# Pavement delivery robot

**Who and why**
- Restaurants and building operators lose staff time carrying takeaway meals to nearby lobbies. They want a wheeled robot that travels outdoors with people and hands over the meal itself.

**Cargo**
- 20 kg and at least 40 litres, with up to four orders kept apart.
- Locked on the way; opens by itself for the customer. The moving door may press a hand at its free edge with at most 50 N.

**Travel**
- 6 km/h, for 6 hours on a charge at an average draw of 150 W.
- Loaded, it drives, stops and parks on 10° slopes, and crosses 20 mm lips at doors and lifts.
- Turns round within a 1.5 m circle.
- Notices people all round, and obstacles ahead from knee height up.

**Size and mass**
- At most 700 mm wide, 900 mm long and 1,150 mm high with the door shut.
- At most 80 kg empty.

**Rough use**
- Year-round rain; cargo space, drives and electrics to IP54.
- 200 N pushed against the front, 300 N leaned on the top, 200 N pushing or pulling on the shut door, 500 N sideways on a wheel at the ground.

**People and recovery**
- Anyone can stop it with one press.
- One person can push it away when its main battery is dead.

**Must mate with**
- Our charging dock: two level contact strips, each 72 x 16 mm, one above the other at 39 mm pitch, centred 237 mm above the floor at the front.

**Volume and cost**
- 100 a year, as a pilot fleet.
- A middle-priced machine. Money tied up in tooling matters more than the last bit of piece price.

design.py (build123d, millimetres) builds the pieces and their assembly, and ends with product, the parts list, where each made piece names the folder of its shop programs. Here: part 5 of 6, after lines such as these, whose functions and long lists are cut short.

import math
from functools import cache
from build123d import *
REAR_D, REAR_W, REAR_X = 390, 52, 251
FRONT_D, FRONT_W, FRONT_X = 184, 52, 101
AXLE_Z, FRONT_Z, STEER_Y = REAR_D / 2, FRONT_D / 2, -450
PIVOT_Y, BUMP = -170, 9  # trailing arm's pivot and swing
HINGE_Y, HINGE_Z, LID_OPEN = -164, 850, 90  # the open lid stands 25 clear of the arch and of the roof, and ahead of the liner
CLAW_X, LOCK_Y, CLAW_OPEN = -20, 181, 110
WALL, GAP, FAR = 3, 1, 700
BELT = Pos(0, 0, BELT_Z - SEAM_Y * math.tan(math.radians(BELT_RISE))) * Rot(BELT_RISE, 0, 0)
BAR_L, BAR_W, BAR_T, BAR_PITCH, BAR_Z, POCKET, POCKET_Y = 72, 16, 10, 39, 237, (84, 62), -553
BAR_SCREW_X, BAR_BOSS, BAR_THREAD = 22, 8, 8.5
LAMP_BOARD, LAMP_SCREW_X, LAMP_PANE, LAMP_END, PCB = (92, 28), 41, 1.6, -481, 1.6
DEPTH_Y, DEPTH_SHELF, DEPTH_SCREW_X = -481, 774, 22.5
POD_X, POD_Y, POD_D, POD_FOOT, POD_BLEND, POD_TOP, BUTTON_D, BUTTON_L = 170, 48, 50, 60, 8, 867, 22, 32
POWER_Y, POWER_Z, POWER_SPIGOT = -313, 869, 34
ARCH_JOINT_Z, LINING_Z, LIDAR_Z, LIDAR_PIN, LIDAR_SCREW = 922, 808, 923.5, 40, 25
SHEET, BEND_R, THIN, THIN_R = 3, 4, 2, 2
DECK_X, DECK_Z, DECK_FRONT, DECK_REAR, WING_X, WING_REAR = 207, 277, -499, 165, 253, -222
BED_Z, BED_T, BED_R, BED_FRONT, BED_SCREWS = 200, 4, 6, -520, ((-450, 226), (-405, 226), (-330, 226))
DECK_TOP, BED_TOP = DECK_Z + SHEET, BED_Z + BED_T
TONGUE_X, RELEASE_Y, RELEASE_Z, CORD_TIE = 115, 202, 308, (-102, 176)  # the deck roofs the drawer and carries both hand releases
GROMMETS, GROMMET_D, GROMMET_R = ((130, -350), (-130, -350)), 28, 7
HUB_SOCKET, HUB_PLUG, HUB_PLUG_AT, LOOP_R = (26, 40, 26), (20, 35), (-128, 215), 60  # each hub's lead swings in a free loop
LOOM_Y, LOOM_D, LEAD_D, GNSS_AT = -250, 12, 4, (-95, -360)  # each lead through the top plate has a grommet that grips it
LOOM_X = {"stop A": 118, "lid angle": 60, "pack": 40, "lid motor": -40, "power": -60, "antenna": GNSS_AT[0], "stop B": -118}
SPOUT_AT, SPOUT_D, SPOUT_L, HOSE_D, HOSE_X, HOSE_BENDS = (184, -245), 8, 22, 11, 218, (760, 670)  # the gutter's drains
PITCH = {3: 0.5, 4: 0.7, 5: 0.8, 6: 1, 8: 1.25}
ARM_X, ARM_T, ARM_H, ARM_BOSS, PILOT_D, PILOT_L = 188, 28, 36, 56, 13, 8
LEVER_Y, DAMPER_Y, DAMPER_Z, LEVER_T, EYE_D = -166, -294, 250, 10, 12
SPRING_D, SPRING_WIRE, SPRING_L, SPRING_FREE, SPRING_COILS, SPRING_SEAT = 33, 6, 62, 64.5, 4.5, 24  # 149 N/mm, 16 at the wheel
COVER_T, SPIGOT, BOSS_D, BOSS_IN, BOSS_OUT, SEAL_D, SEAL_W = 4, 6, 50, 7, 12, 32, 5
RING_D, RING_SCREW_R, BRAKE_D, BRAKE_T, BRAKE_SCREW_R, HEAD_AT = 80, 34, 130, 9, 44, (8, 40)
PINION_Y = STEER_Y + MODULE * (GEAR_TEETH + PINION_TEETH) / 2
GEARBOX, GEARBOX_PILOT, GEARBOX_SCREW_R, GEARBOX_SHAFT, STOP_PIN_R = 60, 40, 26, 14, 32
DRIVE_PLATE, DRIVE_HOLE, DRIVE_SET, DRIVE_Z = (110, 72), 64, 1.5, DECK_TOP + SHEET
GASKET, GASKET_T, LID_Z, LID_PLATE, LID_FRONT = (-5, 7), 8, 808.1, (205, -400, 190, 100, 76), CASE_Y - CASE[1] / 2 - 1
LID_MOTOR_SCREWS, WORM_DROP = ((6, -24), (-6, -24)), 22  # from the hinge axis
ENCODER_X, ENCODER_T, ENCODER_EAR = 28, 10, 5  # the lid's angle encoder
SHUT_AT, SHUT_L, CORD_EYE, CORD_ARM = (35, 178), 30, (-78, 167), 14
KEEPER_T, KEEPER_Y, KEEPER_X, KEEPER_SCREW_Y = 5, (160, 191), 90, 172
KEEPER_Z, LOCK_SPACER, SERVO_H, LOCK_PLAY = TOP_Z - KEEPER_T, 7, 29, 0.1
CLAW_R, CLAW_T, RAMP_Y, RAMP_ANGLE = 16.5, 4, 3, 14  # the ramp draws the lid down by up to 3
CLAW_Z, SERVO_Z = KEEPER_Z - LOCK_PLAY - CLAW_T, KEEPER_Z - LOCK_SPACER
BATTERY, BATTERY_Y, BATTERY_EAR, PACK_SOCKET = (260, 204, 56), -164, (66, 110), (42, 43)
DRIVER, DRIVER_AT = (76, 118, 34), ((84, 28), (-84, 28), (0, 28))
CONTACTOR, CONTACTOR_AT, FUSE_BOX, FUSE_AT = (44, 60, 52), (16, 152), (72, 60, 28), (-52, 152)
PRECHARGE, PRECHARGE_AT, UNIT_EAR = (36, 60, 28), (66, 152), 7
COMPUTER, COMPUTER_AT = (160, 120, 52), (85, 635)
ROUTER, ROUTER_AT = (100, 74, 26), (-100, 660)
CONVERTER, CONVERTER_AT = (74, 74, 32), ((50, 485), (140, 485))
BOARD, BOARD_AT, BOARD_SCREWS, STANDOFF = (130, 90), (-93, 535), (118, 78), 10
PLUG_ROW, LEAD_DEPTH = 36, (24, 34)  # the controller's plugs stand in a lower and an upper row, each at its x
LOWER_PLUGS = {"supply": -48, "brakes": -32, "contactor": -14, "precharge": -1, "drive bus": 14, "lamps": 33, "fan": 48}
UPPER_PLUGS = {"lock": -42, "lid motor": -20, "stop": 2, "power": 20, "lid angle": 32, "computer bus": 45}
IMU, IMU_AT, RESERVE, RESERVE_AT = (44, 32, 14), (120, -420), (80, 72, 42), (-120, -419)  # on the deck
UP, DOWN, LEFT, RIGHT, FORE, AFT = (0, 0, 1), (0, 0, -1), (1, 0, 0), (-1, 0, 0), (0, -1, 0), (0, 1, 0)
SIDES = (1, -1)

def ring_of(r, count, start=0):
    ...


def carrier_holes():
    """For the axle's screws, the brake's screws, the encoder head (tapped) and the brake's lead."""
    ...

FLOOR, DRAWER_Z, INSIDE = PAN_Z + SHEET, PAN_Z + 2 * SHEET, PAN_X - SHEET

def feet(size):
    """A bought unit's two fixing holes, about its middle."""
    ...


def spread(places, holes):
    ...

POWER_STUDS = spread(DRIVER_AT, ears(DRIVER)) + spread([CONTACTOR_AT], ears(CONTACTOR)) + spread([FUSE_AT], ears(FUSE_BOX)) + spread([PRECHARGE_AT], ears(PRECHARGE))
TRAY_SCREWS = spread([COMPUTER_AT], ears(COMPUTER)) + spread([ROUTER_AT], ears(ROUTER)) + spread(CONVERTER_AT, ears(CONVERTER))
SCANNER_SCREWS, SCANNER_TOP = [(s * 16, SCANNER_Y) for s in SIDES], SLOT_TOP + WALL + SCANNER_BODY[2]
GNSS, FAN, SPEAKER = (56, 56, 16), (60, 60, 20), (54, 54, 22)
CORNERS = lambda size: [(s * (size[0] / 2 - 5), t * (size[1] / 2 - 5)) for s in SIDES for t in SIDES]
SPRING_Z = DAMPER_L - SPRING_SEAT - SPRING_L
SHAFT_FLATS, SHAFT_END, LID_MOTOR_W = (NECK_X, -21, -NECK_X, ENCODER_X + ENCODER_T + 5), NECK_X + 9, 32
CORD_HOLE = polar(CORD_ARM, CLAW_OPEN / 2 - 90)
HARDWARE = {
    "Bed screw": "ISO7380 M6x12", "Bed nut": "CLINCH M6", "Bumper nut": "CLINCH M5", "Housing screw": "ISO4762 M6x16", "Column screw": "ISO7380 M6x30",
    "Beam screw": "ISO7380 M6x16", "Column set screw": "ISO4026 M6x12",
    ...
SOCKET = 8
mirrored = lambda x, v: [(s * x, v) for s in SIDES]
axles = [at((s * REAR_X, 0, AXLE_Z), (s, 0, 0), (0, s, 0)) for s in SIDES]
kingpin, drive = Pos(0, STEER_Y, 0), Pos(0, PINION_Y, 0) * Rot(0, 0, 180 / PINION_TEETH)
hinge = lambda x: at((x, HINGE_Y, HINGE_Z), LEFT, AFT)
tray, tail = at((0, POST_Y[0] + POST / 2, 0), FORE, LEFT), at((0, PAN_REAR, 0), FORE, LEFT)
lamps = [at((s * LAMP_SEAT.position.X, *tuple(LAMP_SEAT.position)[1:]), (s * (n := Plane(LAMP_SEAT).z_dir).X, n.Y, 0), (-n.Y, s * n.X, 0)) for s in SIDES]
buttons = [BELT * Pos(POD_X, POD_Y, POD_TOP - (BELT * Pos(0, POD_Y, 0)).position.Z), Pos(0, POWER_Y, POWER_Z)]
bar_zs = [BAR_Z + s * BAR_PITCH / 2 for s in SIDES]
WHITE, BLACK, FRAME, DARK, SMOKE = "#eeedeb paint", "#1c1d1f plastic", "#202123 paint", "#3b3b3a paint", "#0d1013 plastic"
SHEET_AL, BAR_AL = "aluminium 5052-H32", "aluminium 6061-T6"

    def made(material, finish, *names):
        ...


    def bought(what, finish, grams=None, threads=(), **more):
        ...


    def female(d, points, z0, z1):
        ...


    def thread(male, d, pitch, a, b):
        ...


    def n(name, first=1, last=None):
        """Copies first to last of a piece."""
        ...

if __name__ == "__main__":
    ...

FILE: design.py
    def of(k, **counts):
        """The left (0) or right (1) copies of pieces that each side has so many of."""
        return [c for name, count in counts.items() for c in n(name.replace("_", " "), k * count + 1, (k + 1) * count)]

    def put(names, way=None, travel=40, **more):
        return {"put": [names] if isinstance(names, str) else names, **({"from": way, "travel": travel} if way else {}), **more}

    def group(name, *steps):
        return {"group": name, "steps": list(steps)}

    def joined(names, other, how):
        return [[name, other, how] for name in names]

    HANDS = [(0, "left", "Left", LEFT, RIGHT), (1, "right", "Right", RIGHT, LEFT)]
    MOTOR, BRAKE = "frameless outer-rotor hub motor kit 48 V 350 W, 170 x 25, 45 slots, 40 poles", "spring-applied brake 24 V 20 W, 30 N m, 130 x 18, two friction faces, splined hub"
    DAMPER, LIDAR = "oil damper 128 x 15 with threaded body and fork", "16-line lidar 103 mm, 12 V 8 W"
    STEERING, WORM = "servo motor 48 V 100 W with planetary gearbox 60 mm, 20:1", "self-locking worm gear motor 24 V 20 W, 6 N m, slip clutch 4.5 N m, hollow shaft, Hall encoder, IP65"
    SERVO, ANGLE = "lock servo 5 V 10 W, 3 N m, steel spur gears, with Hall sensor, IP67", "absolute hollow-shaft angle encoder 12 mm, 3.3 V, IP67"
    TAPER = "taper roller bearing 32004 X, 20 x 42 x 15, 27 kN static"
    pieces = {
        **made("ABS", WHITE, "Front shell", "Left shell", "Right shell", "Left skirt", "Right skirt", "Rear shell", "Roof", "Lid"),
        **made("PC", SMOKE, "Front band", "Left band", "Right band", "Rear band"),
        **made("ASA", BLACK, "Nose", "Left wheel liner", "Right wheel liner"),
        **made("ASA", WHITE, "Arch cover", "Arch lining"),
        **made("PA12", WHITE, "Pod", "Button boss", "Left cheek", "Right cheek", "Left band corner", "Right band corner"),
        **made("PA12", DARK, "Wheel cap", "Controller hood"),
        **made("PA12", BLACK, "Left flap", "Right flap", "Camera mount", "Camera bezel", "Screen bezel", "Left front rib", "Left rear rib", "Right front rib",
               "Right rear rib", "Left skirt cleat", "Right skirt cleat", "Front cleat", "Rear cleat", "Tail cleat", "Band strap", "Left front strap", "Right front strap",
               "Roof post", "Left roof post", "Right roof post", "Front lid post", "Side lid post", "Rear lid post"),
        **made("cast polyurethane", "#ffffff plastic", "Left lens", "Right lens"),  # a clear grade for 100 C, frosted inside, under a clear UV lacquer
        **made("brass C360", "brass", "Charging bar"),
        **made(SHEET_AL, FRAME, "Pan", "Power plate", "Steering bed", "Deck", "Tail cover", "Scanner bracket", "Left splash guard", "Right splash guard", "Sill", "Rim half"),
        **made(SHEET_AL, DARK, "Wheel disc"),
        **made(SHEET_AL, "aluminium", "Top plate", "Tray", "Drive plate", "Lid plate", "Bracket shim", "Skirt stay"),
        **made("structural steel S355", "zinc steel", "Arch core", "Axle clamp", "Beam plate", "Lock keeper"),
        **made("aluminium 6063-T6", "aluminium", "Upright"),
        **made(BAR_AL, "aluminium", "Cross bar", "Trailing arm", "Stator carrier", "Motor shell", "Motor cover", "Disc post", "Gooseneck", "Lidar seat", "Bearing spacer",
               "Kingpin spacer", "Steering beam", "Magnet holder", "Pivot tube"),
        **made(BAR_AL, FRAME, "Column", "Kingpin housing", "Disc cup"),
        **made("steel C45", "zinc steel", "Kingpin", "Front axle"),
        **made("steel C45", "blackened steel", "Steering gear", "Pinion"),
        **made("stainless steel 303", "stainless steel", "Lid shaft", "Striker", "Drawer guide"),
        **made("stainless steel 420", "stainless steel", "Pivot cap", "Damper sleeve"),
        **made("alloy steel 42CrMo4", "blackened steel", "Pivot shaft"),
        **made("alloy steel 42CrMo4", "zinc steel", "Axle"),  # quenched and tempered bar
        **made("phosphor bronze", "bronze", "Claw"),
        **made("spring steel", "#c0281e paint", "Coil spring"),
        **made("acetal (POM)", BLACK, "Front hub", "Axle collar", "Hinge block"),
        **made("HDPE", "#55585c plastic", "Cargo case"),
        **made("PP", "#d9dde0 plastic", "Cargo liner", "Cross divider", "Long divider"),
        **made("foam", "black rubber", "Edge seal", "Cable comb"),  # closed-cell EPDM foam, 14 kPa at a quarter squeezed
        **made("FR4", "green", "Body controller"),
        **made("FR4", "white", "Lamp board"),
        **{name: {"bought": what, **({"finish": "zinc steel"} if what.startswith(("ISO", "TAPPING")) else {})} for name, what in HARDWARE.items()},
        # Screws that show are plated in black zinc-nickel; all screws into metal carry a thread-locking patch
        **{name: {"bought": HARDWARE[name], "finish": "#202123 paint"}
           for name in ("Disc screw", "Cap screw", "Column screw", "Column set screw", "Guide screw", "Liner screw", "Nose screw", "Tail screw", "Ear screw", "Vent screw")},
        **{f"{place} bearing {ring}": {"bought": f"BEARING {number}"} for place, number in (("Hub", 6203), ("Kingpin", 6005), ("Front", 6001)) for ring in ("inner", "outer")},
        "Pivot bearing outer": bought(TAPER, "steel", 34), "Pivot bearing inner": bought(TAPER, "steel", 64),
        "Pivot shield": bought("steel sealing ring for a 32004 X, 20 x 41 x 0.3", "zinc steel", 3),
        "Rear tyre": bought("solid tyre 16 x 2 in, 305 bead, foam cored", "black rubber", 1450, material="rubber"),
        "Front tyre": bought("solid ribbed tyre 184 x 52", "black rubber", 540, material="rubber"),
        "Stator": bought(MOTOR, "copper", 1750), "Magnet ring": bought(MOTOR, "steel", 720),
        "Brake body": bought(BRAKE, "zinc steel", 960, female(4, carrier_holes()[1][1], 0, BRAKE_T)),
        "Brake disc": bought(BRAKE, "steel", 60),
        "Brake hub": bought(BRAKE, "steel", 160, female(4, ring_of(RING_SCREW_R, 3, 90), 0, -BOSS_IN - 1)),
        "Wave washer": bought("nested wave spring washer 17.2 x 22, two turns of 0.25 in 17-7 PH, three waves, 1.4 high when free", "steel", 0.6),
        "Encoder ring": bought("magnetic encoder ring 92 x 50 on an aluminium carrier, track 78 to 92, 4096 counts with Hall tracks", "aluminium", 85, female(4, ring_of(RING_SCREW_R, 3, 90), 0, SPIGOT)),
        "Encoder head": bought("encoder read head 5 V with three Hall sensors", BLACK, 8),
        "Shaft seal": bought("lip seal 17 x 32 x 5", "black rubber", 5, material="rubber NBR"),
        "End seal": bought("end cover seal 32 x 4", "black rubber", 5, material="rubber NBR"),
        "Damper body": bought(DAMPER, FRAME, 90, thread(True, 20, 1, [0, 0, 14], [0, 0, 55])),
        "Damper rod": bought(DAMPER, "chrome", 70),
        "Fork pin": bought("clevis pin 8 x 25 with a groove for an E-clip, stainless", "stainless steel", 11),
        "Lever bush": bought("wrapped plain bush ISO 3547, 8 x 10 x 10, PTFE-lined stainless steel", "stainless steel", 2),
        "Pivot spacer": bought("spacer ring 20 x 26 x 4, steel, matched to its pair of bearings", "steel", 7),
        "Spring nut": bought("slotted ring nut KM4, M20 x 1", "zinc steel", 20, thread(False, 20, 1, [0, 0, 0], [0, 0, 6])),
        "Bump buffer": bought("rubber buffer 30 x 35, 70 Shore A, with an M8 insert", "black rubber", 40, female(8, [(0, 0)], 0, 12)),
        "Liner spacer": bought("spacer tube 15 x 5.3 x 39, polyamide", BLACK, 7),
        "Travel stop": bought("steel-sleeved rubber stop 18 x 8 x 32", "black rubber", 20),
        "Pivot washer": bought("shim washer 20 x 28 x 0.7, stainless", "stainless steel", 2),
        "Hub washer": bought("washer 6.4 x 17 x 1.6, stainless", "stainless steel", 3),
        "Case washer": bought("EPDM-faced sealing washer 6.2 x 22 x 2, stainless", "stainless steel", 3),
        "Bar washer": bought("conical spring washer 4.2 x 12 x 1, stainless", "stainless steel", 1),
        "Ring lug": bought("crimp ring lug M4, 2.5 mm2, tinned copper", "zinc steel", 2),
        "Sealing washer": bought("bonded sealing washer 4.1 x 7.2 x 1", "zinc steel", 0.2),
        "Gear key": bought("parallel key DIN 6885 A 6 x 6", "steel", 3),
        "T-nut": bought("T-nut M5 with a spring ball, for a 6 mm slot", "zinc steel", 3, female(5, [(0, 0)], -0.5, -5.2)),
        "Left grommet": bought("split sealing grommet 28 x 3 for four leads, IP65", "black rubber", 4, material="rubber EPDM"),
        "Right grommet": bought("split sealing grommet 28 x 3 for three leads, IP65", "black rubber", 4, material="rubber EPDM"),
        "Small grommet": bought("sealing grommet 12 x 4 x 3, IP67", "black rubber", 1, material="rubber EPDM"),
        "Cable boot": bought("bellows grommet for a 56 mm hole, with a tail for an 8 mm loom", "black rubber", 14, material="rubber EPDM"),
        "Hub connector": bought("keyed hybrid plug and wall socket, 3 x 30 A and 10 x 2 A, removable crimp contacts, IP67", BLACK, 40, female(4, feet(HUB_SOCKET), 0, 9)),
        "Hinge lip": bought("EPDM sponge lip profile 44 x 3, white, cut to length", "#eeedeb plastic", 24, material="rubber EPDM"),
        "Drain spout": bought("flanged hose nipple 8 x 22, aluminium", "aluminium", 1),
        "Drain hose": bought("silicone hose 7.5 x 11", "black rubber", 38, material="silicone", tube=HOSE_D),
        "Rain dam": bought("self-adhesive closed-cell EPDM strip 10 x 6", "black rubber", 6, material="foam"),
        "Lid gasket": bought("EPDM hatch seal profile, cut to length and butt-joined: hollow sponge bulb 8, 35 N/m at a quarter squeezed, on a solid foot with a lip",
                             "black rubber", 50, material="rubber EPDM"),
        "Hood gasket": bought("self-adhesive closed-cell EPDM strip 6 x 3", "black rubber", 1, material="foam"),
        "Cover glass": bought("infrared-pass cover glass 86 x 18 x 2, anti-reflective", "#4a4643 plastic", 7, material="glass"),
        "Axle grommet": bought("silicone slot grommet 13 x 10 x 6", "black rubber", 0.3, material="silicone"),
        **dict.fromkeys(("Left cheek tape", "Right cheek tape"), bought("double-sided acrylic foam tape 1.1 mm, 32 x 34", "#55585c plastic", 1, material="foam")),
        **dict.fromkeys(("Roof tape", "Left roof tape", "Right roof tape"), bought("double-sided acrylic foam tape 1.1 mm, 32 x 52", "#55585c plastic", 1, material="foam")),
        **dict.fromkeys(("Left skirt tape", "Right skirt tape"), bought("double-sided acrylic foam tape 1.1 mm, 28 wide", "#55585c plastic", 13, material="foam")),
        "Lock spacer": bought("spacer 10 x 4.3 x 7, aluminium", "aluminium", 1),

        "Steering drive": bought(STEERING, "#2a2c30 paint", 1750, female(5, ring_of(GEARBOX_SCREW_R, 4, 45), 0, 11)),
        "Steering drive shaft": bought(STEERING, "steel", 80),
        "Steering encoder": bought("absolute magnetic angle encoder 5 V, 14 bit", BLACK, 10, female(3, mirrored(12, 0), 0, 6)),
        "Lid motor": bought(WORM, "zinc steel", 360, female(4, LID_MOTOR_SCREWS, LID_MOTOR_W / 2, LID_MOTOR_W / 2 - 10)),
        "Lid motor output": bought(WORM, "steel", 45, thread(False, 5, PITCH[5], [0, 12, SHAFT_FLATS[1]], [0, 6, SHAFT_FLATS[1]])),
        "Lid encoder": bought(ANGLE, BLACK, 12),
        "Lid encoder hub": bought(ANGLE, "aluminium", 12, thread(False, 5, PITCH[5], [0, 12, ENCODER_T + 5], [0, 6, ENCODER_T + 5])),
        "Lid switch": bought("inductive switch M8 x 1, 24 V, NPN, 2 mm on any metal, IP67", "stainless steel", 10, thread(True, 8, 1, [0, 0, 0], [0, 0, SHUT_L])),
        "Lid stop": bought("polyurethane stop buffer 10 x 5, 90 Shore A, with an M4 x 8 stud", "black rubber", 2, thread(True, 4, PITCH[4], [0, 0, 0], [0, 0, -SHEET - KEEPER_T])),
        "Cord eye": bought("eye bolt M4 x 4, stainless", "stainless steel", 3, thread(True, 4, PITCH[4], [0, 0, 0], [0, 0, KEEPER_T - 1])),
        "Lock servo": bought(SERVO, BLACK, 66),
        "Lock servo output": bought(SERVO, "brass", 4, female(3, [(0, 0)], CLAW_Z - SERVO_Z + CLAW_T - 0.2, CLAW_Z - SERVO_Z + CLAW_T - 10)),
        "Battery": bought("lithium battery pack 48 V 20 Ah with protection board, thermistor, charge switch, enable input and CAN", "#1f4fa0 plastic", 5600),
        "Reserve pack": bought("lithium reserve pack 24 V 2.5 Ah with charger, protection board, thermistor and 3 A fuse", "#1f4fa0 plastic", 420),
        "Brake release": bought("key switch 22 mm, 2 changeover and 1 NC, 24 V 5 A, IP65", "stainless steel", 50, thread(True, BUTTON_D, 1, [0, 0, 0], [0, 0, -14])),
        "Motor driver": bought("servo driver 48 V, 15 A, 35 A peak, 24 V logic supply, CAN, two torque-off inputs", FRAME, 280),
        "Contactor": bought("DC contactor 100 A with a mirror contact, coil 24 V 4 W", BLACK, 190),
        "Precharge unit": bought("precharge unit: relay 24 V and resistor 47 ohm 25 W", "aluminium", 70),
        "Main fuse": bought("fuse box 58 V with a 40 A, a 15 A and a 10 A fuse, minus bar and through terminals", BLACK, 110),
        "Computer": bought("fanless computer 12 V 30 W with camera, Ethernet and CAN ports", FRAME, 950),
        "Router": bought("LTE, Wi-Fi and RTK GNSS router 12 V 5 W", "#3a4148 paint", 220),
        "Converter 24 V": bought("DC converter 48 V to 24 V 120 W, potted, IP67", "aluminium", 260),
        "Converter 12 V": bought("DC converter 48 V to 12 V 120 W, potted, IP67", "aluminium", 260),
        "Inertial unit": bought("inertial unit 5 V, CAN", "#c8601c paint", 30, female(3, feet(IMU), 0, 9)),
        "Antenna": bought("GNSS, LTE and Wi-Fi puck antenna", BLACK, 70, female(4, feet(GNSS), 0, 9)),
        "Lidar": bought(LIDAR, "#0b1a2a plastic", 700, female(5, mirrored(LIDAR_SCREW, 0), 0, 11)), "Lidar cap": bought(LIDAR, "aluminium", 130),
        "Low scanner": bought("2D laser scanner 12 V 3 W", "#55585c plastic", 130, female(3, [(x, 0) for x, _ in SCANNER_SCREWS], 0, 9)),
        "Camera": bought("wide-angle camera 12 V 1 W, sealed", SMOKE, 35),
        "Depth camera": bought("stereo depth camera 5 V 2 W", "#3c3d40 paint", 72, female(3, mirrored(DEPTH_SCREW_X, 0), 0, 6)),
        "Screen": bought("touch screen 7 in, 12 V 4 W", SMOKE, 260),
        "Stop button": bought("emergency stop button 22 mm, 2 NC, 24 V 5 A", "#e8352e plastic", 40, thread(True, BUTTON_D, 1, [0, 0, 0], [0, 0, -14])),
        "Power button": bought("latching power button 22 mm, 2 NO", "stainless steel", 35, thread(True, BUTTON_D, 1, [0, 0, 0], [0, 0, -14])),
        **dict.fromkeys(("Button nut", "Panel nut"), bought("ring nut M22 x 1", BLACK, 3, thread(False, BUTTON_D, 1, [0, 0, 0], [0, 0, 5]))),
        "Fan": bought("fan 60 mm with filter, 24 V 2 W", BLACK, 55, female(3, CORNERS(FAN), 0, 9)),
        "Speaker": bought("sealed speaker 4 ohm 3 W", BLACK, 60, female(3, CORNERS(SPEAKER), 0, 9)),
        "Tail lamp": bought("panel LED lamp 22 mm, 24 V 0.5 W, red", "#b01818 plastic", 10, thread(True, BUTTON_D, 1, [0, 0, 0], [0, 0, -14])),
        "Ultrasonic head": bought("ultrasonic sensor 22 mm, 12 V", BLACK, 14, thread(True, BUTTON_D, 1, [0, 0, 0], [0, 0, -14]))}

    POSTS = [f"{place} post-1" for place in ("Front lid", "Side lid", "Rear lid", "Roof", "Left roof", "Right roof")]
    TAPES = [post.replace("post", "tape") for post in POSTS[3:]]
    bodies = {"body": ["Pan-1"]}
    joins, joints, stops, loops, springs, drives = [], [], [], [], [], []
    for k, hand, Hand, out, _ in HANDS:
        x = out[0]
        bodies[f"{hand} arm"] = of(k, Trailing_arm=1, Lever_bush=1, Pivot_bearing_outer=2, Axle_clamp=1, Clamp_screw=2, Axle=1, Axle_grommet=1, Stator_carrier=1, Carrier_screw=4, Stator=1,
                                   Brake_body=1, Brake_screw=3, Encoder_head=1, Encoder_screw=2, Hub_bearing_inner=2, Wave_washer=1)
        bodies[f"{hand} wheel"] = of(k, Motor_shell=1, Magnet_ring=1, Motor_cover=2, Cover_screw=12, Hub_bearing_outer=2, Shaft_seal=1, End_seal=1, Encoder_ring=1,
                                     Brake_disc=1, Brake_hub=1, Sealing_washer=6, Ring_screw=6, Rim_half=2, Rear_tyre=1, Rim_screw=6, Disc_post=3, Post_screw=3, Wheel_disc=1, Disc_cup=3,
                                     Disc_screw=3, **{"Cover O-ring": 2})
        bodies[f"{hand} damper"] = of(k, Damper_body=1, Spring_nut=1)
        bodies[f"{hand} rod"] = of(k, Damper_rod=1, Fork_pin=1, Fork_clip=1)
        bodies[f"{hand} front wheel"] = of(k, Front_hub=1, Front_tyre=1, Front_bearing_outer=2, Wheel_cap=1, Cap_screw=3)
        one = lambda name: f"{name}-{k + 1}"
        joins += [*joined(of(k, Pivot_bearing_outer=2, Lever_bush=1), one("Trailing arm"), "press"), [one("Cable boot"), "Pan-1", "press"],
                  [one("Stator"), one("Stator carrier"), "glue"], [one("Magnet ring"), one("Motor shell"), "glue"],
                  [one("Shaft seal"), f"Motor cover-{2 * k + 1}", "press"], [one("End seal"), f"Motor cover-{2 * k + 2}", "press"],
                  *[[ring, cover, "press"] for ring, cover in zip(of(k, Hub_bearing_outer=2), of(k, Motor_cover=2))],
                  [one("Axle grommet"), one("Axle"), "press"], *joined(["Front shell-1", "Front band-1"], f"{Hand} front strap-1", "glue"),
                  *joined(of(k, Rim_half=2), one("Rear tyre"), "press"),  # the rim screws draw the halves into the tyre
                  [one("Front tyre"), one("Front hub"), "press"], *joined(of(k, Front_bearing_outer=2), one("Front hub"), "press"),
                  [one("Axle collar"), "Front axle-1", "press"], *joined([f"{Hand} cheek-1", "Roof-1"], f"{Hand} cheek tape-1", "glue"),
                  [f"{Hand} band corner-1", "Front band-1", "glue"],
                  *joined(of(k, Disc_cup=3), one("Wheel disc"), "press"), [f"{Hand} grommet-1", "Deck-1", "press"],
                  [one("Drain spout"), "Top plate-1", "glue"], [one("Drain hose"), one("Drain spout"), "press"],
                  *joined([f"{Hand} front rib-1", f"{Hand} rear rib-1", one("Camera bezel"), one("Band strap")], f"{Hand} shell-1", "glue"),
                  *joined([f"{Hand} rear rib-1", one("Band strap")], f"{Hand} band-1", "glue"),
                  *joined([f"{Hand} skirt cleat-1", f"{Hand} skirt-1"], f"{Hand} skirt tape-1", "glue"),
                  *joined(of(k, Skirt_insert=3), f"{Hand} skirt cleat-1", "press"), [f"{Hand} lens-1", "Nose-1", "glue"],
                  [one("Flap magnet"), f"{Hand} flap-1", "glue"], [one("Flap magnet"), f"Nose screw-{k + 3}", "magnet"]]
        joints += [
            {"name": f"{hand} suspension", "type": "hinge", "on": "body", "moves": f"{hand} arm", "at": [x * ARM_X, PIVOT_Y, AXLE_Z], "axis": LEFT, "range": [0, BUMP]},
            {"name": f"{hand} wheel", "type": "hinge", "on": f"{hand} arm", "moves": f"{hand} wheel", "at": [x * REAR_X, 0, AXLE_Z], "axis": LEFT},
            {"name": f"{hand} damper", "type": "hinge", "on": "body", "moves": f"{hand} damper", "at": [x * ARM_X, DAMPER_Y, DAMPER_Z], "axis": LEFT},
            {"name": f"{hand} stroke", "type": "slide", "on": f"{hand} damper", "moves": f"{hand} rod", "at": [x * ARM_X, DAMPER_Y + SPRING_Z, DAMPER_Z], "axis": FORE}]
        stops += [{"joint": f"{hand} suspension", "at": angle, "between": [one("Trailing arm"), stop]} for angle, stop in zip((0, BUMP), of(k, Travel_stop=1, Bump_buffer=1))]
        loops += [{"between": [f"{hand} rod", f"{hand} arm"], "at": [x * ARM_X, LEVER_Y, DAMPER_Z], "axis": LEFT}]
        springs += [{"copy": one("Coil spring"), "from": [f"{hand} damper", [x * ARM_X, DAMPER_Y + SPRING_Z, DAMPER_Z]],
                     "to": [f"{hand} rod", [x * ARM_X, DAMPER_Y + SPRING_Z + SPRING_L, DAMPER_Z]]}]
        drives += [{"joint": f"{hand} wheel", "by": [one("Stator"), one("Magnet ring")], "rated": 15, "peak": 40, "speed": 490, "brake": True}]
    bodies["steering"] = ["Kingpin-1", "Gear key-1", "Steering gear-1", "Stop pin-1", "Kingpin nut-1", "Steering magnet-1", "Column-1", "Front axle-1", "Axle set screw-1",
                          *of(0, Kingpin_bearing_inner=2, Kingpin_spacer=1, Magnet_holder=1, Column_screw=2, Column_set_screw=4, Axle_collar=2,
                              Front_bearing_inner=4, Bearing_spacer=2, Hub_washer=2, Hub_screw=2)]
    bodies["pinion"] = ["Pinion-1", "Pinion screw-1", "Steering drive shaft-1"]
    bodies["lid"] = of(0, Lid=1, Hinge_lip=1, Lid_plate=1, Gooseneck=2, Neck_screw=4, Pod=1, Pod_insert=2, Pod_screw=2, Stop_button=1, Button_nut=1, Front_lid_post=1,
                       Side_lid_post=1, Rear_lid_post=1, Dome_insert=3, Dome_screw=3, Striker=1, Striker_screw=1, Lid_shaft=1, Shaft_screw=4, Lid_motor_output=1,
                       Lid_encoder_hub=1)
    bodies["claw"] = ["Claw-1", "Claw screw-1", "Lock servo output-1"]
    joins += [  # under "press", clinch nuts are clinched, inserts are set hot and grommets are sprung into their holes
        *joined(of(0, Deck_nut=4, Hatch_nut=2, Liner_nut=6, Guard_nut=4, Sill_nut=6, Tail_nut=4), "Pan-1", "press"), *joined(of(0, Bed_nut=6, Bumper_nut=2), "Steering bed-1", "press"),
        *joined(of(0, Case_nut=4, Drive_nut=4, Bracket_nut=2, Nose_nut=2, Stay_nut=4), "Deck-1", "press"), *joined(n("Unit nut", 13, 14), "Deck-1", "press"),
        *joined(of(0, Power_stud=len(POWER_STUDS), Battery_stud=4), "Power plate-1", "press"), *joined(["Hood gasket-1", "Cable comb-1"], "Tray-1", "glue"),
        *joined(n("Shell nut", 1, 2), "Scanner bracket-1", "press"), *joined(of(0, Standoff=4, Unit_nut=12), "Tray-1", "press"),
        *joined(n("Kingpin bearing outer", 1, 2), "Kingpin housing-1", "press"), *joined(n("Kingpin bearing inner", 1, 2), "Kingpin-1", "press"),
        ["Stop pin-1", "Steering gear-1", "press"], *joined(["Steering magnet-1", "Kingpin-1"], "Magnet holder-1", "glue"),
        *joined(["Rain dam-1", "Edge seal-1"], "Top plate-1", "glue"), *joined(n("Stay nut", 5, 8), "Pan-1", "press"), ["Cover glass-1", "Camera mount-1", "glue"],
        ["Cargo liner-1", "Cargo case-1", "rests"], ["Cross divider-1", "Cargo liner-1", "rests"], ["Long divider-1", "Cargo liner-1", "rests"],
        ["Cross divider-1", "Long divider-1", "rests"],
        ["Lid gasket-1", "Top plate-1", "glue"], *joined(["Pod-1", "Hinge lip-1", *POSTS[:3]], "Lid-1", "glue"), *joined(["Button boss-1", *TAPES], "Roof-1", "glue"),
        *[[post, tape, "glue"] for post, tape in zip(POSTS[3:], TAPES)],
        *[[insert, post, "press"] for insert, post in zip(n("Dome insert", 1, 6), POSTS)], *joined(n("Pod insert", 1, 2), "Pod-1", "press"),
        *joined(n("Arch insert", 1, 6), "Arch cover-1", "press"),
        *joined(n("Lidar pin", 1, 2), "Lidar seat-1", "press"), *joined(["Camera mount-1", "Front cleat-1", "Front band-1"], "Front shell-1", "glue"),
        *joined(["Rear cleat-1", "Tail cleat-1", "Screen bezel-1"], "Rear shell-1", "glue"),
        ["Screen-1", "Screen bezel-1", "glue"], ["Rear band-1", "Rear cleat-1", "glue"], *joined(n("Tail insert", 1, 2), "Tail cleat-1", "press"),
        *joined(n("Small grommet", 1, 7), "Top plate-1", "press"), ["Small grommet-8", "Scanner bracket-1", "press"]]
    joints += [
        {"name": "steer", "type": "hinge", "on": "body", "moves": "steering", "at": [0, STEER_Y, BED_Z], "axis": UP, "range": [-90, 90]},
        {"name": "pinion", "type": "hinge", "on": "body", "moves": "pinion", "at": [0, PINION_Y, DECK_Z], "axis": UP},
        *[{"name": f"{hand} front wheel", "type": "hinge", "on": "steering", "moves": f"{hand} front wheel", "at": [out[0] * FRONT_X, STEER_Y, FRONT_Z], "axis": LEFT}
          for _, hand, _, out, _ in HANDS],
        {"name": "lock", "type": "hinge", "on": "body", "moves": "claw", "at": [CLAW_X, LOCK_Y, CLAW_Z], "axis": DOWN, "range": [0, CLAW_OPEN]},
        {"name": "lid", "type": "hinge", "on": "body", "moves": "lid", "at": [0, HINGE_Y, HINGE_Z], "axis": LEFT, "range": [0, LID_OPEN], "after": {"lock": CLAW_OPEN}}]
    drives += [{"joint": "steer", "by": ["Steering drive-1", "Steering drive shaft-1"], "rated": 13, "peak": 30, "speed": 90},
               {"joint": "lid", "by": ["Lid motor-1", "Lid motor output-1"], "rated": 4, "peak": 4, "speed": 30},
               {"joint": "lock", "by": ["Lock servo-1", "Lock servo output-1"], "rated": 1.2, "peak": 3, "speed": 200}]

    def rear_wheel(k, hand, Hand, out, inward):
        """The hub motor is built round its axle, then takes rim, tyre and disc. The inner cover's bearing guides the magnets over the stator."""
        a, b = 2 * k, 2 * k + 1  # the inner and the outer cover
        cover = lambda j, way: [put(of(j, Motor_cover=1)), put(of(k, **{("Shaft seal", "End seal")[j % 2]: 1}), way, 25),
                                put(of(j, Hub_bearing_outer=1, Hub_bearing_inner=1), way, 20), put(of(j, **{"Cover O-ring": 1}), way, 15)]
        return [
            group(f"{hand} inner cover", *cover(a, out), put(of(k, Encoder_ring=1), out, 15), put(of(a, Sealing_washer=3), inward, 20),
                  put(of(a, Ring_screw=3), inward, 20)),
            group(f"{hand} outer cover", *cover(b, inward), put(of(k, Brake_hub=1), inward, 15), put(of(b, Sealing_washer=3), out, 20),
                  put(of(b, Ring_screw=3), out, 20)),
            group(f"{hand} rotor", put(of(k, Motor_shell=1)), put(of(k, Magnet_ring=1), inward), put(f"@{hand} inner cover", inward), put(of(a, Cover_screw=6), inward)),
            group(f"{hand} disc", put(of(k, Wheel_disc=1)), put(of(k, Disc_cup=3), out)),
            group(f"{hand} tyre", put(of(a, Rim_half=1)), put(of(k, Rear_tyre=1), out, 60), put(of(b, Rim_half=1), out), put(of(k, Disc_post=3), out),
                  put(of(k, Post_screw=3), inward)),
            group(f"{hand} wheel", put(of(k, Axle=1)), put(of(k, Axle_grommet=1), UP, 20), put(of(k, Stator_carrier=1), out, 55), put(of(k, Carrier_screw=4), out),
                  put(of(k, Stator=1), inward, 100),
                  put(of(k, Encoder_head=1), inward, 90), put(of(k, Encoder_screw=2), inward, 90), put(of(k, Brake_body=1, Brake_disc=1), out),
                  put(of(k, Brake_screw=3), inward, 100), put(f"@{hand} rotor", inward, 115), put(of(k, Wave_washer=1), out),
                  put(f"@{hand} outer cover", out), put(of(b, Cover_screw=6), out),
                  put(f"@{hand} tyre", out, 80), put(of(k, Rim_screw=6), out, 60), put(f"@{hand} disc", out), put(of(k, Disc_screw=3), out))]

    def corner(k, hand, Hand, out, inward):
        """Arm, damper, wheel liner and wheel of one side."""
        rings = lambda j: of(j, Pivot_bearing_outer=1, Pivot_bearing_inner=1)
        return [
            group(f"{hand} damper", put(of(k, Damper_body=1, Damper_rod=1)), put(of(k, Coil_spring=1), FORE, 120), put(of(k, Spring_nut=1), FORE, 55)),
            group(f"{hand} arm", put(of(k, Trailing_arm=1)), put(rings(2 * k), inward, 20), put(of(k, Pivot_spacer=1), out), put(rings(2 * k + 1), out, 20),
                  put(of(k, Lever_bush=1), out, 20), put(f"@{hand} damper", UP, 50), put(of(k, Fork_pin=1), out), put(of(k, Fork_clip=1), UP, 20)),
            put(of(k, Pivot_washer=1, Damper_sleeve=1), out, 60), put(of(2 * k, Pivot_shield=1), out), put(f"@{hand} arm", out, 60),
            put(of(2 * k + 1, Pivot_shield=1), out), put(of(k, Pivot_cap=1, Damper_washer=1), out), put(of(k, Pivot_screw=1, Damper_screw=1), out, 70),
            put(f"{Hand} splash guard-1", out, 60), put(of(k, Guard_screw=2, Liner_spacer=3), out, 110),
            put(f"{Hand} wheel liner-1", out, 100), put(of(k, Liner_screw=3), out, 110),
            *rear_wheel(k, hand, Hand, out, inward), put(f"@{hand} wheel", out, 110), put(of(k, Axle_clamp=1), DOWN, 80), put(of(k, Clamp_screw=2), DOWN, 100)]

    def front_wheel(k, hand, Hand, out, inward):
        rings = lambda j: of(j, Front_bearing_outer=1, Front_bearing_inner=1)
        return [group(f"{hand} front wheel", put(of(k, Front_hub=1)), put(rings(2 * k), inward, 20), put(of(k, Bearing_spacer=1), out, 45), put(rings(2 * k + 1), out, 20),
                      put(of(k, Front_tyre=1), out, 55)),
                put(of(k, Axle_collar=1), out, 105), put(f"@{hand} front wheel", out, 55), put(of(k, Hub_washer=1), out), put(of(k, Hub_screw=1), out),
                put(of(k, Wheel_cap=1), out), put(of(k, Cap_screw=3), out)]

    def flank(k, hand, Hand, out, inward):
        return [group(f"{hand} shell", put(f"{Hand} shell-1"), put([f"{Hand} front rib-1", f"{Hand} rear rib-1", *of(k, Camera_bezel=1, Band_strap=1)], inward, 70),
                      put(f"{Hand} band-1", out, 70), put(f"Camera-{k + 2}", inward, 60), put(of(k + 1, Camera_screw=2), inward, 60)),
                put(f"@{hand} shell", out, 100), put(of(2 * k, Rib_screw=2), FORE), put(of(2 * k + 1, Rib_screw=2), AFT, 110)]

    def headlamp(k, hand, Hand, out, inward):
        back = tuple(-Plane(lamps[k]).z_dir)
        return [group(f"{hand} lamp", put(f"{Hand} lens-1"), put(of(k, Lamp_board=1), back), put(of(k, Lamp_screw=2), back)), put(f"@{hand} lamp", AFT, 60)]

    def maintenance_panel(k, hand, Hand, out, inward):
        return [group(f"{hand} cleat", put(f"{Hand} skirt cleat-1"), put(of(k, Skirt_insert=3), DOWN, 50)),
                group(f"{hand} skirt", put(f"{Hand} skirt-1"), put(f"{Hand} skirt tape-1", inward), put(f"@{hand} cleat", inward)),
                put(f"@{hand} skirt", out, 80), put(of(k, Skirt_screw=3), DOWN, 180)]

    each = lambda steps: [step for hand in HANDS for step in steps(*hand)]
    lid_up = tuple(Plane(BELT).z_dir)
    order = [
        put("Pan-1"), put(of(0, Deck_nut=4, Hatch_nut=2) + n("Stay nut", 5, 8), DOWN), put(n("Tail nut", 1, 4), FORE), put(of(0, Sill_nut=6, Drawer_guide=2), UP, 170),
        put(n("Guide screw", 1, 2), DOWN), put(["Cross bar-1", "Pivot tube-1"], UP, 170), put("Pivot shaft-1", LEFT, 380),
        *each(lambda k, hand, Hand, out, inward: [put(of(k, Cable_boot=1, Hub_connector=1, Liner_nut=3, Guard_nut=2), inward),
                                                  put(of(k, Travel_stop=1, Connector_screw=2), out, 60),
                                                  put(of(k, Stop_screw=1), out, 60), put(of(k, Stop_nut=1), inward)]),
        group("column", put("Column-1"), put(n("Column set screw", 1, 2), LEFT), put(n("Column set screw", 3, 4), RIGHT), put("Front axle-1", LEFT, 155),
              put("Axle set screw-1", DOWN), *each(front_wheel)),
        group("gear", put("Steering gear-1"), put("Stop pin-1", UP)),
        group("beam", put("Steering beam-1"), put("Beam plate-1", LEFT), put("Beam plate-2", RIGHT)),
        group("bed", put("Steering bed-1"), put(n("Bumper nut", 1, 2), AFT), *each(lambda k, hand, Hand, out, inward: [put(of(k, Bed_nut=3), inward)]),
              put("@beam", UP, 60), put(n("Beam screw", 1, 6), DOWN),
              put("Kingpin housing-1", DOWN, 130), put(n("Housing screw", 1, 4), UP, 60), put(of(0, Kingpin_bearing_outer=1, Kingpin_bearing_inner=1), DOWN),
              put("Kingpin spacer-1", UP, 60), put(of(1, Kingpin_bearing_outer=1, Kingpin_bearing_inner=1), UP), put("Kingpin-1", DOWN, 160), put("Gear key-1", FORE, 20),
              put("@gear", UP), put("Kingpin nut-1", UP), put("Magnet holder-1", UP), put("Steering magnet-1", UP),
              put("@column", DOWN, 70), put(n("Column screw", 1, 2), FORE, 80)),
        put("@bed", FORE, 200), *each(lambda k, hand, Hand, out, inward: [put(of(k, Bed_screw=3), out)]),
        group("steering drive", put(["Steering drive-1", "Steering drive shaft-1"]), put("Drive plate-1", DOWN), put(n("Gearbox screw", 1, 4), DOWN),
              put("Pinion-1", DOWN), put("Pinion screw-1", tuple(Plane(drive).x_dir))),
        group("deck", put("Deck-1"), put(of(0, Case_nut=4, Drive_nut=4, Bracket_nut=2, Stay_nut=4), DOWN), put(n("Nose nut", 1, 2), AFT),
              put(["Left grommet-1", "Right grommet-1"], UP, 15),
              put(["Steering encoder-1", "Inertial unit-1", "Reserve pack-1"], UP), put(n("Sensor screw", 1, 4) + n("Unit nut", 13, 14), DOWN),
              put(n("Unit screw", 9, 10), UP, 60), put("Brake release-1", AFT), put("Panel nut-5", FORE)),
        put("@deck", UP, 60), put(n("Deck screw", 1, 4), UP), put(n("Bump buffer", 1, 2), DOWN), put(n("Buffer screw", 1, 2), UP),
        put("@steering drive", UP, 50), put(n("Drive washer", 1, 4), UP), put(n("Drive screw", 1, 4), UP),
        group("scanner", put("Scanner bracket-1"), put(["Small grommet-8", *n("Shell nut", 1, 2)], AFT, 15), put("Low scanner-1", FORE, 60), put(n("Scanner screw", 1, 2), UP)),
        put("Bracket shim-1", UP), put("@scanner", UP), put(n("Bracket screw", 1, 2), UP, 100), put(n("Skirt stay", 1, 4), UP), put(n("Stay screw", 1, 8), UP),
        put(n("Upright", 1, 4), UP), put(n("Foot screw", 1, 4), DOWN),
        put([f"T-nut-{k}" for k in range(1, 17, 2)], UP, 400), put([f"T-nut-{k}" for k in range(2, 17, 2)], UP, 130),
        group("tray", put("Tray-1"), put(of(0, Standoff=4, Unit_nut=12), AFT), put(["Computer-1", "Router-1", "Converter 24 V-1", "Converter 12 V-1", "Body controller-1"], FORE),
              put(of(0, Unit_screw=len(TRAY_SCREWS), Board_screw=4, Hood_gasket=1), FORE, 70), put("Cable comb-1", FORE), put("Controller hood-1", FORE, 60),
              put(n("Hood screw", 1, 4), FORE, 60)),
        put("@tray", AFT, 80), put(n("Tray screw", 1, 4), AFT),
        group("lid motor", put(["Lid motor-1", "Lid motor output-1"]), put("Hinge block-2", LEFT), put(["Lid encoder-1", "Lid encoder hub-1"], LEFT),
              put(n("Lid motor screw", 1, 2), LEFT)),
        group("lock", put(["Lock servo-1", "Lock servo output-1"]), put("Claw-1", UP), put("Claw screw-1", UP), put(n("Lock spacer", 1, 2), UP)),
        group("top", put("Top plate-1"), put(n("Small grommet", 1, 7), UP, 15), put(["Hinge block-1", "Hinge block-3", "Antenna-1", "Rain dam-1", "Edge seal-1"], UP),
              put(n("Drain spout", 1, 2), UP), put("@lid motor", UP, 80),
              put(of(0, Block_screw=6, Antenna_screw=2, Lock_keeper=1), DOWN, 80), put(of(0, Keeper_screw=2, Lid_stop=2), UP),
              put(["Cord eye-1", "Lid switch-1"], DOWN), put("Switch nut-1", UP), put("Switch nut-2", DOWN)),
        put("@top", UP, 80), put(n("Top screw", 1, 4), UP),
        *each(corner), put(n("Sill", 1, 2), DOWN), put(n("Sill screw", 1, 6), DOWN), put(n("Drain hose", 1, 2), in_place="threaded"),
        group("power plate", put("Power plate-1"), put(of(0, Power_stud=len(POWER_STUDS), Battery_stud=4), DOWN),
              put(of(0, Battery=1, Motor_driver=3, Contactor=1, Main_fuse=1, Precharge_unit=1), UP), put(of(0, Power_nut=len(POWER_STUDS), Battery_nut=4), UP, 70)),
        put("@power plate", AFT, 500), put(n("Hatch screw", 1, 2), UP),
        put("Cargo case-1", UP, 560), *[put(n(name, 1, 4), UP, 560) for name in ("Case washer", "Case screw")], put("Lid gasket-1", UP),
        *[put(name, UP, 560) for name in ("Cargo liner-1", "Long divider-1", "Cross divider-1")],
        group("pod", put("Pod-1"), put(n("Pod insert", 1, 2), DOWN), put("Stop button-1", lid_up, 50), put("Button nut-1", tuple(-v for v in lid_up), 60)),
        *[group(f"post {k}", put(post), put(f"Dome insert-{k}", DOWN)) for k, post in enumerate(POSTS, 1)],
        group("lid skin", put("Lid-1"), put("Hinge lip-1", DOWN, 80)),
        group("lid", put("Lid plate-1"), put(["Gooseneck-1", "Gooseneck-2", "@pod", "@post 1", "@post 2", "@post 3"], UP), put("Striker-1", DOWN), put("Striker screw-1", UP),
              put(of(0, Neck_screw=4, Pod_screw=2, Dome_screw=3), DOWN), put("@lid skin", lid_up, 90)),
        put("@lid", UP, 80), put("Lid shaft-1", LEFT, 165), put(n("Shaft screw", 1, 4), UP), put("@lock", AFT), put(n("Lock screw", 1, 2), DOWN, 50),
        group("roof", put("Roof-1"), put([*TAPES, "Left cheek tape-1", "Right cheek tape-1"], DOWN, 60), put(["Left cheek-1", "Right cheek-1"], DOWN, 60),
              *[put(f"@post {k}", DOWN, 60) for k in (4, 5, 6)], put("Button boss-1", UP), put("Power button-1", UP, 50),
              put("Button nut-2", DOWN, 60)),
        put("@roof", UP, 80), put(n("Dome screw", 4, 6), DOWN),
        group("arch cover", put("Arch cover-1"), put(n("Arch insert", 1, 6), DOWN)),
        group("arch", put("Arch core-1"), put("Lidar seat-1", UP), put(n("Lidar pin", 1, 2), UP), put(["Lidar-1", "Lidar cap-1"], UP), put(n("Lidar screw", 1, 2), DOWN),
              put("@arch cover", UP, 240), put(n("Arch screw", 5, 6), DOWN), put("Arch lining-1", DOWN, 200), put(n("Arch screw", 1, 4), DOWN)),
        put("@arch", UP, 170), *each(lambda k, hand, Hand, out, inward: [put(of(k, Core_screw=2), out)]),
        *each(flank),
        group("camera mount", put("Camera mount-1"), put("Camera-1", AFT), put(n("Camera screw", 1, 2), AFT), put("Depth camera-1", UP), put(n("Depth screw", 1, 2), DOWN),
              put("Cover glass-1", FORE)),
        group("front band", put("Front band-1"), put("Left band corner-1", RIGHT), put("Right band corner-1", LEFT)),
        group("front shell", put("Front shell-1"), put(["@camera mount", "Front cleat-1", "Left front strap-1", "Right front strap-1"], AFT, 180), put("@front band", FORE, 130)),
        put("@front shell", path=[[0, 0, -6], [0, -200, 0]]), put(n("Shell screw", 1, 2), FORE, 80),
        group("tail cleat", put("Tail cleat-1"), put(n("Tail insert", 1, 2), AFT)),
        group("rear shell", put("Rear shell-1"), put(["Rear cleat-1", "@tail cleat", "Screen bezel-1"], FORE, 70), put("Screen-1", FORE, 50), put("Rear band-1", AFT, 60)),
        put("@rear shell", AFT, 80), put(n("Ear screw", 1, 2), AFT),
        group("tail cover", put("Tail cover-1"), put(["Fan-1", "Speaker-1"], FORE), put(of(0, Vent_screw=8, Tail_lamp=2, Ultrasonic_head=2), AFT),
              put(n("Panel nut", 1, 4), FORE)),
        put("@tail cover", AFT, 60), put(n("Tail screw", 1, 6), AFT),
        group("nose", put("Nose-1"), *each(headlamp), put(n("Charging bar", 1, 2), FORE), put(n("Ring lug", 1, 2), AFT), put(n("Bar washer", 1, 4), AFT),
              put(n("Bar screw", 1, 4), AFT)),
        put("@nose", FORE, 250), put(n("Nose screw", 1, 4), FORE, 180),
        *each(lambda k, hand, Hand, out, inward: [group(f"{hand} flap", put(f"{Hand} flap-1"), put(of(k, Flap_magnet=1), AFT)), put(f"@{hand} flap", FORE, 60)]),
        *each(maintenance_panel)]

    def cable(d, colour, *way):
        """A cable along corners that are rounded to four diameters, or to a fourth number; a body's name hands the corners after it to that body."""
        corners, radii, on = [], [], "body"
        for item in way:
            if isinstance(item, str):
                on = item
            else:
                corners.append((on, Vector(item[:3])))
                radii.append((*item, 4 * d)[3])
        legs = [b - a for (_, a), (_, b) in zip(corners, corners[1:])]
        through = [(*corners[0], legs[0])]
        for k, ((on, corner), before, after) in enumerate(zip(corners[1:], legs, legs[1:])):
            room = min(before.length * (0.49 if k else 0.98), after.length * (0.49 if k < len(legs) - 2 else 0.98))
            cut = min(radii[k + 1] * math.tan(math.radians(before.get_angle(after) / 2)), room)
            through += [(on, corner - before.normalized() * cut, before), (on, corner + after.normalized() * cut, after)]
        through.append((*corners[-1], legs[-1]))
        return {"d": d, "finish": f"{colour} rubber", "through": [[on, [round(v, 2) for v in p], [round(v, 3) for v in w.normalized()]] for on, p, w in through]}

    def within(frame, *points):
        return [tuple((frame * Pos(*p)).position) for p in points]

    def on_tray(place, size, u, v, y):
        """From a socket of a unit on the tray, forward to y."""
        return [(place[0] + u, tray.position.Y - size[2] - SOCKET, place[1] + v), (place[0] + u, y, place[1] + v)]

    def on_drawer(place, size, u, v, z):
        """From a socket of a unit on the power plate, up to z."""
        return [(place[0] + u, place[1] + v, DRAWER_Z + size[2] + SOCKET), (place[0] + u, place[1] + v, z)]

    def drop(way, z):
        """The same way, then straight up or down to z."""
        return [*way, (*way[-1][:2], z)]

    def plug(name, z, u=0):
        """From a plug of the body controller, down through the comb to z."""
        upper = name in UPPER_PLUGS
        x, y = (UPPER_PLUGS[name], PLUG_ROW) if upper else (LOWER_PLUGS[name], -PLUG_ROW)
        return drop(on_tray(BOARD_AT, (0, 0, STANDOFF - SHEET + PCB - SOCKET), x + u, y, tray.position.Y - LEAD_DEPTH[upper]), z)

    def drip_loop(name, z, u=0, y=-350, low=445):
        """From a plug of the body controller, round a loop under the hood and up to z."""
        way = plug(name, low, u)
        return drop([*way, (way[-1][0], y, low)], z)

    def grommet(k, bore, top, low):
        """Down through the deck."""
        return [(*spread([GROMMETS[k]], ring_of(GROMMET_R, 4))[bore], z) for z in (top, low)]

    def loom(name, top, low):
        """Down through the top plate."""
        return [(LOOM_X[name], LOOM_Y, z) for z in (top, low)]

    def abeam(way, s):
        """The same way, then outside the left (1) or right front upright."""
        _, front, z = way[-1]
        return [*way, *[(s * x, y, z) for x, y in ((214, front), (214, -272), (195, -235))]]

    def aft(way, s, y, z):
        """On along the cargo case, outside the rear upright at height z, and in behind the case, to y."""
        return [*abeam(way, s), *[(s * x, v, z) for x, v in ((195, 30), (212, 85), (212, 130), (150, y))]]

    def hub_wire(k, u, v):
        """From the bore's inner end, out of the axle and round a free half circle to the plug."""
        s, start, end = SIDES[k], within(axles[k], (u, v, -5.2 - 1.3 * v))[0], INSIDE - HUB_SOCKET[2] - HUB_PLUG[1]
        r, place = LOOP_R + s * u, (HUB_PLUG_AT[0] - s * u, HUB_PLUG_AT[1] + v)
        return [start, (s * (end - r - 2), *start[1:], r), "body", (s * (end - r - 2), *place, r), (s * end, *place)]

    def hub_lead(k, x, y):
        """From a hub's socket, over its boot and aft to y."""
        front, z = HUB_PLUG_AT[0] + HUB_SOCKET[0] / 2, HUB_PLUG_AT[1] + 10
        return [(SIDES[k] * x, *p) for p in ((front, z), (front + 20, z), (-45, 254), (y, 254))]

    def stop_lead(s, name, u, z):
        """Along the lid to the left (1) or right end of the hinge, where it twists on the axis."""
        y, x, low = POD_Y - s * 2.1, s * (SHAFT_END + 6), LID_Z + 5
        return cable(LEAD_D, "yellow", "lid", *drop(within(buttons[0], (0, y - POD_Y, -BUTTON_L)), low), (115, y, low), (x, -30, low), (x, HINGE_Y + 21, low),
                     (x, HINGE_Y, HINGE_Z - 24), (x, HINGE_Y, HINGE_Z), "body", (LOOM_X[name], HINGE_Y, HINGE_Z), *loom(name, HINGE_Z - 10, z), *back(drip_loop("stop", z, u)))

    computer = lambda u, v, y: on_tray(COMPUTER_AT, COMPUTER, u, v, y)
    converter = lambda k, u, v, y: on_tray(CONVERTER_AT[k], CONVERTER, u, v, y)
    router = lambda u, y: on_tray(ROUTER_AT, ROUTER, u, 28, y)
    motor_port = lambda k, u, z: on_drawer(DRIVER_AT[k], DRIVER, u, 52, z)
    supply_port = lambda k, u, z: on_drawer(DRIVER_AT[k], DRIVER, u, 40, z)
    fuse = lambda u, v, z: on_drawer(FUSE_AT, FUSE_BOX, u, v, z)
    contactor = lambda u, v, z: on_drawer(CONTACTOR_AT, CONTACTOR, u, v, z)
    precharge = lambda u, v, z: on_drawer(PRECHARGE_AT, PRECHARGE, u, v, z)
    pack = lambda x, z: [*[(x, BATTERY_Y + BATTERY[1] / 2 + SOCKET + dy, DRAWER_Z + PACK_SOCKET[1]) for dy in (0, 120)], (x, 98, z)]
    reserve = lambda u, z: [(RESERVE_AT[0] + u, RESERVE_AT[1] + 24, v) for v in (DECK_TOP + RESERVE[2] + SOCKET, z)]
    back = lambda way: way[::-1]
    lug = lambda k, x: [(v, POCKET_Y + WALL + 3, bar_zs[k]) for v in (BAR_SCREW_X + 18, x)]
    plug_in = lambda x, z, y, run=18: [(x, y - run, z), (x, y, z)]
    key = lambda s, v, run: [(s * (BUTTON_D / 2 - 2 + x), RELEASE_Y - BUTTON_L + 5, RELEASE_Z + v) for x in (run, 0)]

    # Rails
    #   The power button enables the pack's output, by way of the fuse box's through terminals
    #   48 V, 20 Ah pack -> 40 A fuse -> contactor -> three servo drivers (35 A peak in all, 6 mm2); 10 A fuse -> both converters
    #   The precharge unit lies across the contactor (1.2 A at most) and charges only the drivers' capacitors: their logic runs on 24 V from the drive bus.
    #     The contactor closes once the drivers' reading lies within 2 V of the one that the pack itself sends on CAN
    #   Charging bars -> 15 A fuse -> the pack's charge port, 54.6 V 8 A, dead until the computer has the pack close its charge switch;
    #     the pack reports charge state, current and temperature
    #   24 V, 5 A converter -> body controller -> contactor coil 0.2 A, two brakes 0.8 A each, drivers' logic 0.3 A, lid motor 0.6 A, lamps 0.3 A, fan 0.1 A;
    #     and the reserve pack's charger, 0.2 A
    #   12 V, 10 A converter -> computer 2.5 A and router 0.4 A; the computer's ports feed lidar, scanner, cameras, screen, speaker and ultrasonic heads
    #   5 V, 3 A on the body controller -> its processor, lock servo (2 A stalled), lid encoders and inertial unit
    #   All that leaves the drawer is plugged in within 130 mm of the tail's opening
    # Drives and sensors
    #   Hub motors: three phase wires and an encoder lead each, through the axle to drivers 1 and 2, which are set to 1 m/s2, and to 0.5 m/s astern
    #   Brakes: to the brake release, which joins them to the controller's brake output; its key puts them on the reserve pack instead and opens stop channel B.
    #     Once they have lifted, a high-side chopper with its own freewheel diode holds them at 12 V, 5 W each; the suppressor works only when they drop
    #   Steering motor with its encoder, and the kingpin's absolute encoder: driver 3
    #   Lid motor with its Hall encoder: the controller's bridge, held by resistors to 0.6 A (4 N m) to open and 0.3 A to shut; lid encoder: its angle input
    #   Lock servo with its Hall sensor, and the lid switch: the controller's lock port; the lid counts as locked only if both answer
    #   Stop button: two normally closed contacts, each in a lead of its own. A feeds the contactor, precharge relay, brakes and the lid's bridge;
    #     B holds the coils' common return on. Each goes to a torque-off input of all drivers and to the processor, which also reads the mirror contact
    #   Power button: one pole to the pack, which holds its output for half a minute; one to the controller, which has the computer shut down
    #   CAN: computer -> inertial unit -> controller -> drivers 2, 3 and 1 -> pack
    cables = [
        # On the drawer
        cable(5, "red", *pack(-49, 192), *back(fuse(3, -22, 192))),
        cable(5, "black", *pack(-35, 192), *back(fuse(17, -22, 192))),
        cable(5, "red", *fuse(28, -22, 206), *back(contactor(-6, -18, 206))),
        cable(5, "red", *contactor(2, -18, 222), *back(supply_port(2, 4, 222))),
        cable(5, "black", *fuse(10, -22, 222), *back(supply_port(2, -4, 222))),
        cable(4, "red", *contactor(12, -18, 204), *back(precharge(0, -18, 204))),
        cable(6, "orange", *supply_port(0, -22, 190), *back(supply_port(2, 22, 190))),
        cable(6, "orange", *supply_port(2, -22, 190), *back(supply_port(1, 22, 190))),
        cable(3.5, "green", *supply_port(1, 13, 199), *back(supply_port(2, -13, 199))),
        cable(3.5, "green", *supply_port(2, 13, 199), *back(supply_port(0, -13, 199))),
        *[cable(d, colour, pack(x, 0)[0], (x, -30, DRAWER_Z + PACK_SOCKET[1]), (x - 50, 15, z), (FUSE_AT[0] + u, 55, z), *back(fuse(u, -22, z)))
          for d, colour, x, u, z in ((5, "orange", 49, -6, 210), (3, "yellow", 35, -14, 212))],

        cable(3, "green", *pack(54, 0)[:1], (54, -10, DRAWER_Z + PACK_SOCKET[1]), (80, 30, 190), *back(supply_port(0, 13, 190))),
        # From the drawer to the body
        cable(5, "orange", *fuse(20, 22, 240), (104, 174, 240), (104, -190, 240), *back(grommet(0, 2, 380, 218)), (58, -356, 425), *back(converter(0, 8, -30, -356))),
        cable(5, "orange", *converter(0, -8, -30, -368), *back(converter(1, -8, -30, -368))),
        *[cable(3.5, colour, *lug(k, x), (x + 8, -532, z), (x + 8, -230, z), (u, 120, z - 10), *back(fuse(u - FUSE_AT[0], 22, z - 10)))
          for k, colour, x, z, u in ((0, "red", 56, 266, -56), (1, "black", 64, 266, -48))],
        cable(LEAD_D, "blue", *plug("contactor", 432), *grommet(1, 2, 330, 214), (-104, -200, 242), (-104, 186, 232), (-20, 186, 232), *back(contactor(-8, 18, 232))),
        cable(LEAD_D, "blue", *plug("precharge", 432), *grommet(1, 1, 326, 220), (-96, -200, 248), (-96, 156, 228), (30, 156, 228), *back(precharge(0, 18, 228))),
        # 24 V and 12 V
        cable(LEAD_D, "red", *converter(0, -13, 30, -378), (-165, -378, 430), *back(plug("supply", 430))),
        cable(LEAD_D, "red", *converter(0, 0, 30, -395), (-100, -395, 480), *back(reserve(14, 380))),
        cable(5, "red", *converter(1, 10, 30, -392), *back(computer(58, -50, -392))),
        cable(4, "red", *converter(1, -10, 30, -410), (-20, -410, 560), (-20, -380, 660), *back(router(28, -380))),
        # Brake release
        cable(LEAD_D, "white", *aft(plug("brakes", 421), -1, 175, 483), (-95, 175, 440), *key(-1, 4, 86)),
        cable(LEAD_D, "red", *aft([*reserve(-14, 386), (-160, -325, 386)], -1, 180, 458), (-110, 178, 380), *key(-1, 0, 101)),
        # Bus
        cable(4, "green", *drop(computer(-58, -50, -400), 540), (IMU_AT[0] + 4, IMU_AT[1], 470), (IMU_AT[0] + 4, IMU_AT[1], DECK_TOP + IMU[2] + SOCKET)),
        cable(LEAD_D, "green", *plug("computer bus", 372), (-10, -338, 365), (70, -338, 365), (IMU_AT[0] - 4, IMU_AT[1], 365), (IMU_AT[0] - 4, IMU_AT[1], DECK_TOP + IMU[2] + SOCKET)),
        cable(LEAD_D, "green", *plug("drive bus", 432), *grommet(1, 0, 322, 226), (-70, -200, 236), *back(motor_port(1, 22, 236))),
        # Steering
        cable(6, "orange", (0, PINION_Y + GEARBOX / 2 + SOCKET, DRIVE_Z + 125), (0, -322, DRIVE_Z + 125), (70, -322, 380), *grommet(0, 1, 345, 232),
              (60, -200, 238), *back(motor_port(2, 20, 232))),
        cable(3, "grey", *within(kingpin, (0, 0, DECK_TOP + 6), (0, 0, DECK_TOP + 22), (60, 0, DECK_TOP + 22)), (82, -400, 305),
              *grommet(0, 3, 305, 210), (25, -200, 214), *back(motor_port(2, 12, 238))),
        # Lid, lock and buttons
        cable(LEAD_D, "blue", *within(hinge(0), (LOOM_Y - HINGE_Y, -WORM_DROP, -15.5)), *loom("lid motor", HINGE_Z - WORM_DROP, 728), *back(drip_loop("lid motor", 728))),
        cable(LEAD_D, "grey", *within(hinge(ENCODER_X), (-15, 0, 5), (-30, 0, 5)), *loom("lid angle", 838, 736), *back(drip_loop("lid angle", 736))),
        cable(LEAD_D, "blue", *drop(aft(plug("lock", 414, -4), -1, LOCK_Y, 478), SERVO_Z - 20), (CLAW_X - 40, LOCK_Y, SERVO_Z - 20)),
        cable(LEAD_D, "grey", *drop(aft(plug("lock", 407, 4), -1, 187, 473), 735), (*SHUT_AT, 735), (*SHUT_AT, LID_Z - 1 - SHUT_L)),
        cable(1.5, "red", "claw", (CLAW_X + CORD_HOLE[0] - 1.5, LOCK_Y + CORD_HOLE[1], CLAW_Z - 0.5), (CLAW_X, LOCK_Y + CORD_HOLE[1] - 1, CLAW_Z - 1.5),
              "body", (CORD_EYE[0] + 8, CORD_EYE[1], KEEPER_Z - 7), (CORD_EYE[0] - 8, CORD_EYE[1], KEEPER_Z - 8), (*CORD_TIE, DECK_TOP + 20), (*CORD_TIE, DECK_Z)),  # the claw's cord, tied off behind the tail cover
        stop_lead(1, "stop A", 6, 752), stop_lead(-1, "stop B", -6, 760),
        cable(LEAD_D, "grey", (-2.2, POWER_Y, POWER_Z - BUTTON_L), (-2.2, POWER_Y, 820), (LOOM_X["power"], POWER_Y + 10, 820), *loom("power", 820, 744), *back(drip_loop("power", 744))),
        cable(LEAD_D, "yellow", (2.2, POWER_Y, POWER_Z - BUTTON_L), (2.2, POWER_Y, 820), (LOOM_X["pack"], POWER_Y + 10, 820), *loom("pack", 820, 770), (183, -335, 770), (183, -335, 400),
              *grommet(0, 0, 340, 230), (112, -200, 240), (112, 186, 248), *back(fuse(12, 22, 248))),
        # Lamps and fan
        *[cable(1.8, colour, *within(lamps[k], (u, 0, -PCB), (u, 0, -60)), (s * 70 + 1.2 * u, -440 + 1.5 * u, 470), (-60 + 7 * s + u, -420, 470 - 40 * k), (-60 + 7 * s + u, -345, 425),
                *back(plug("lamps", 425, 7 * s + u))) for k, s in enumerate(SIDES) for u, colour in ((-1, "red"), (1, "black"))],
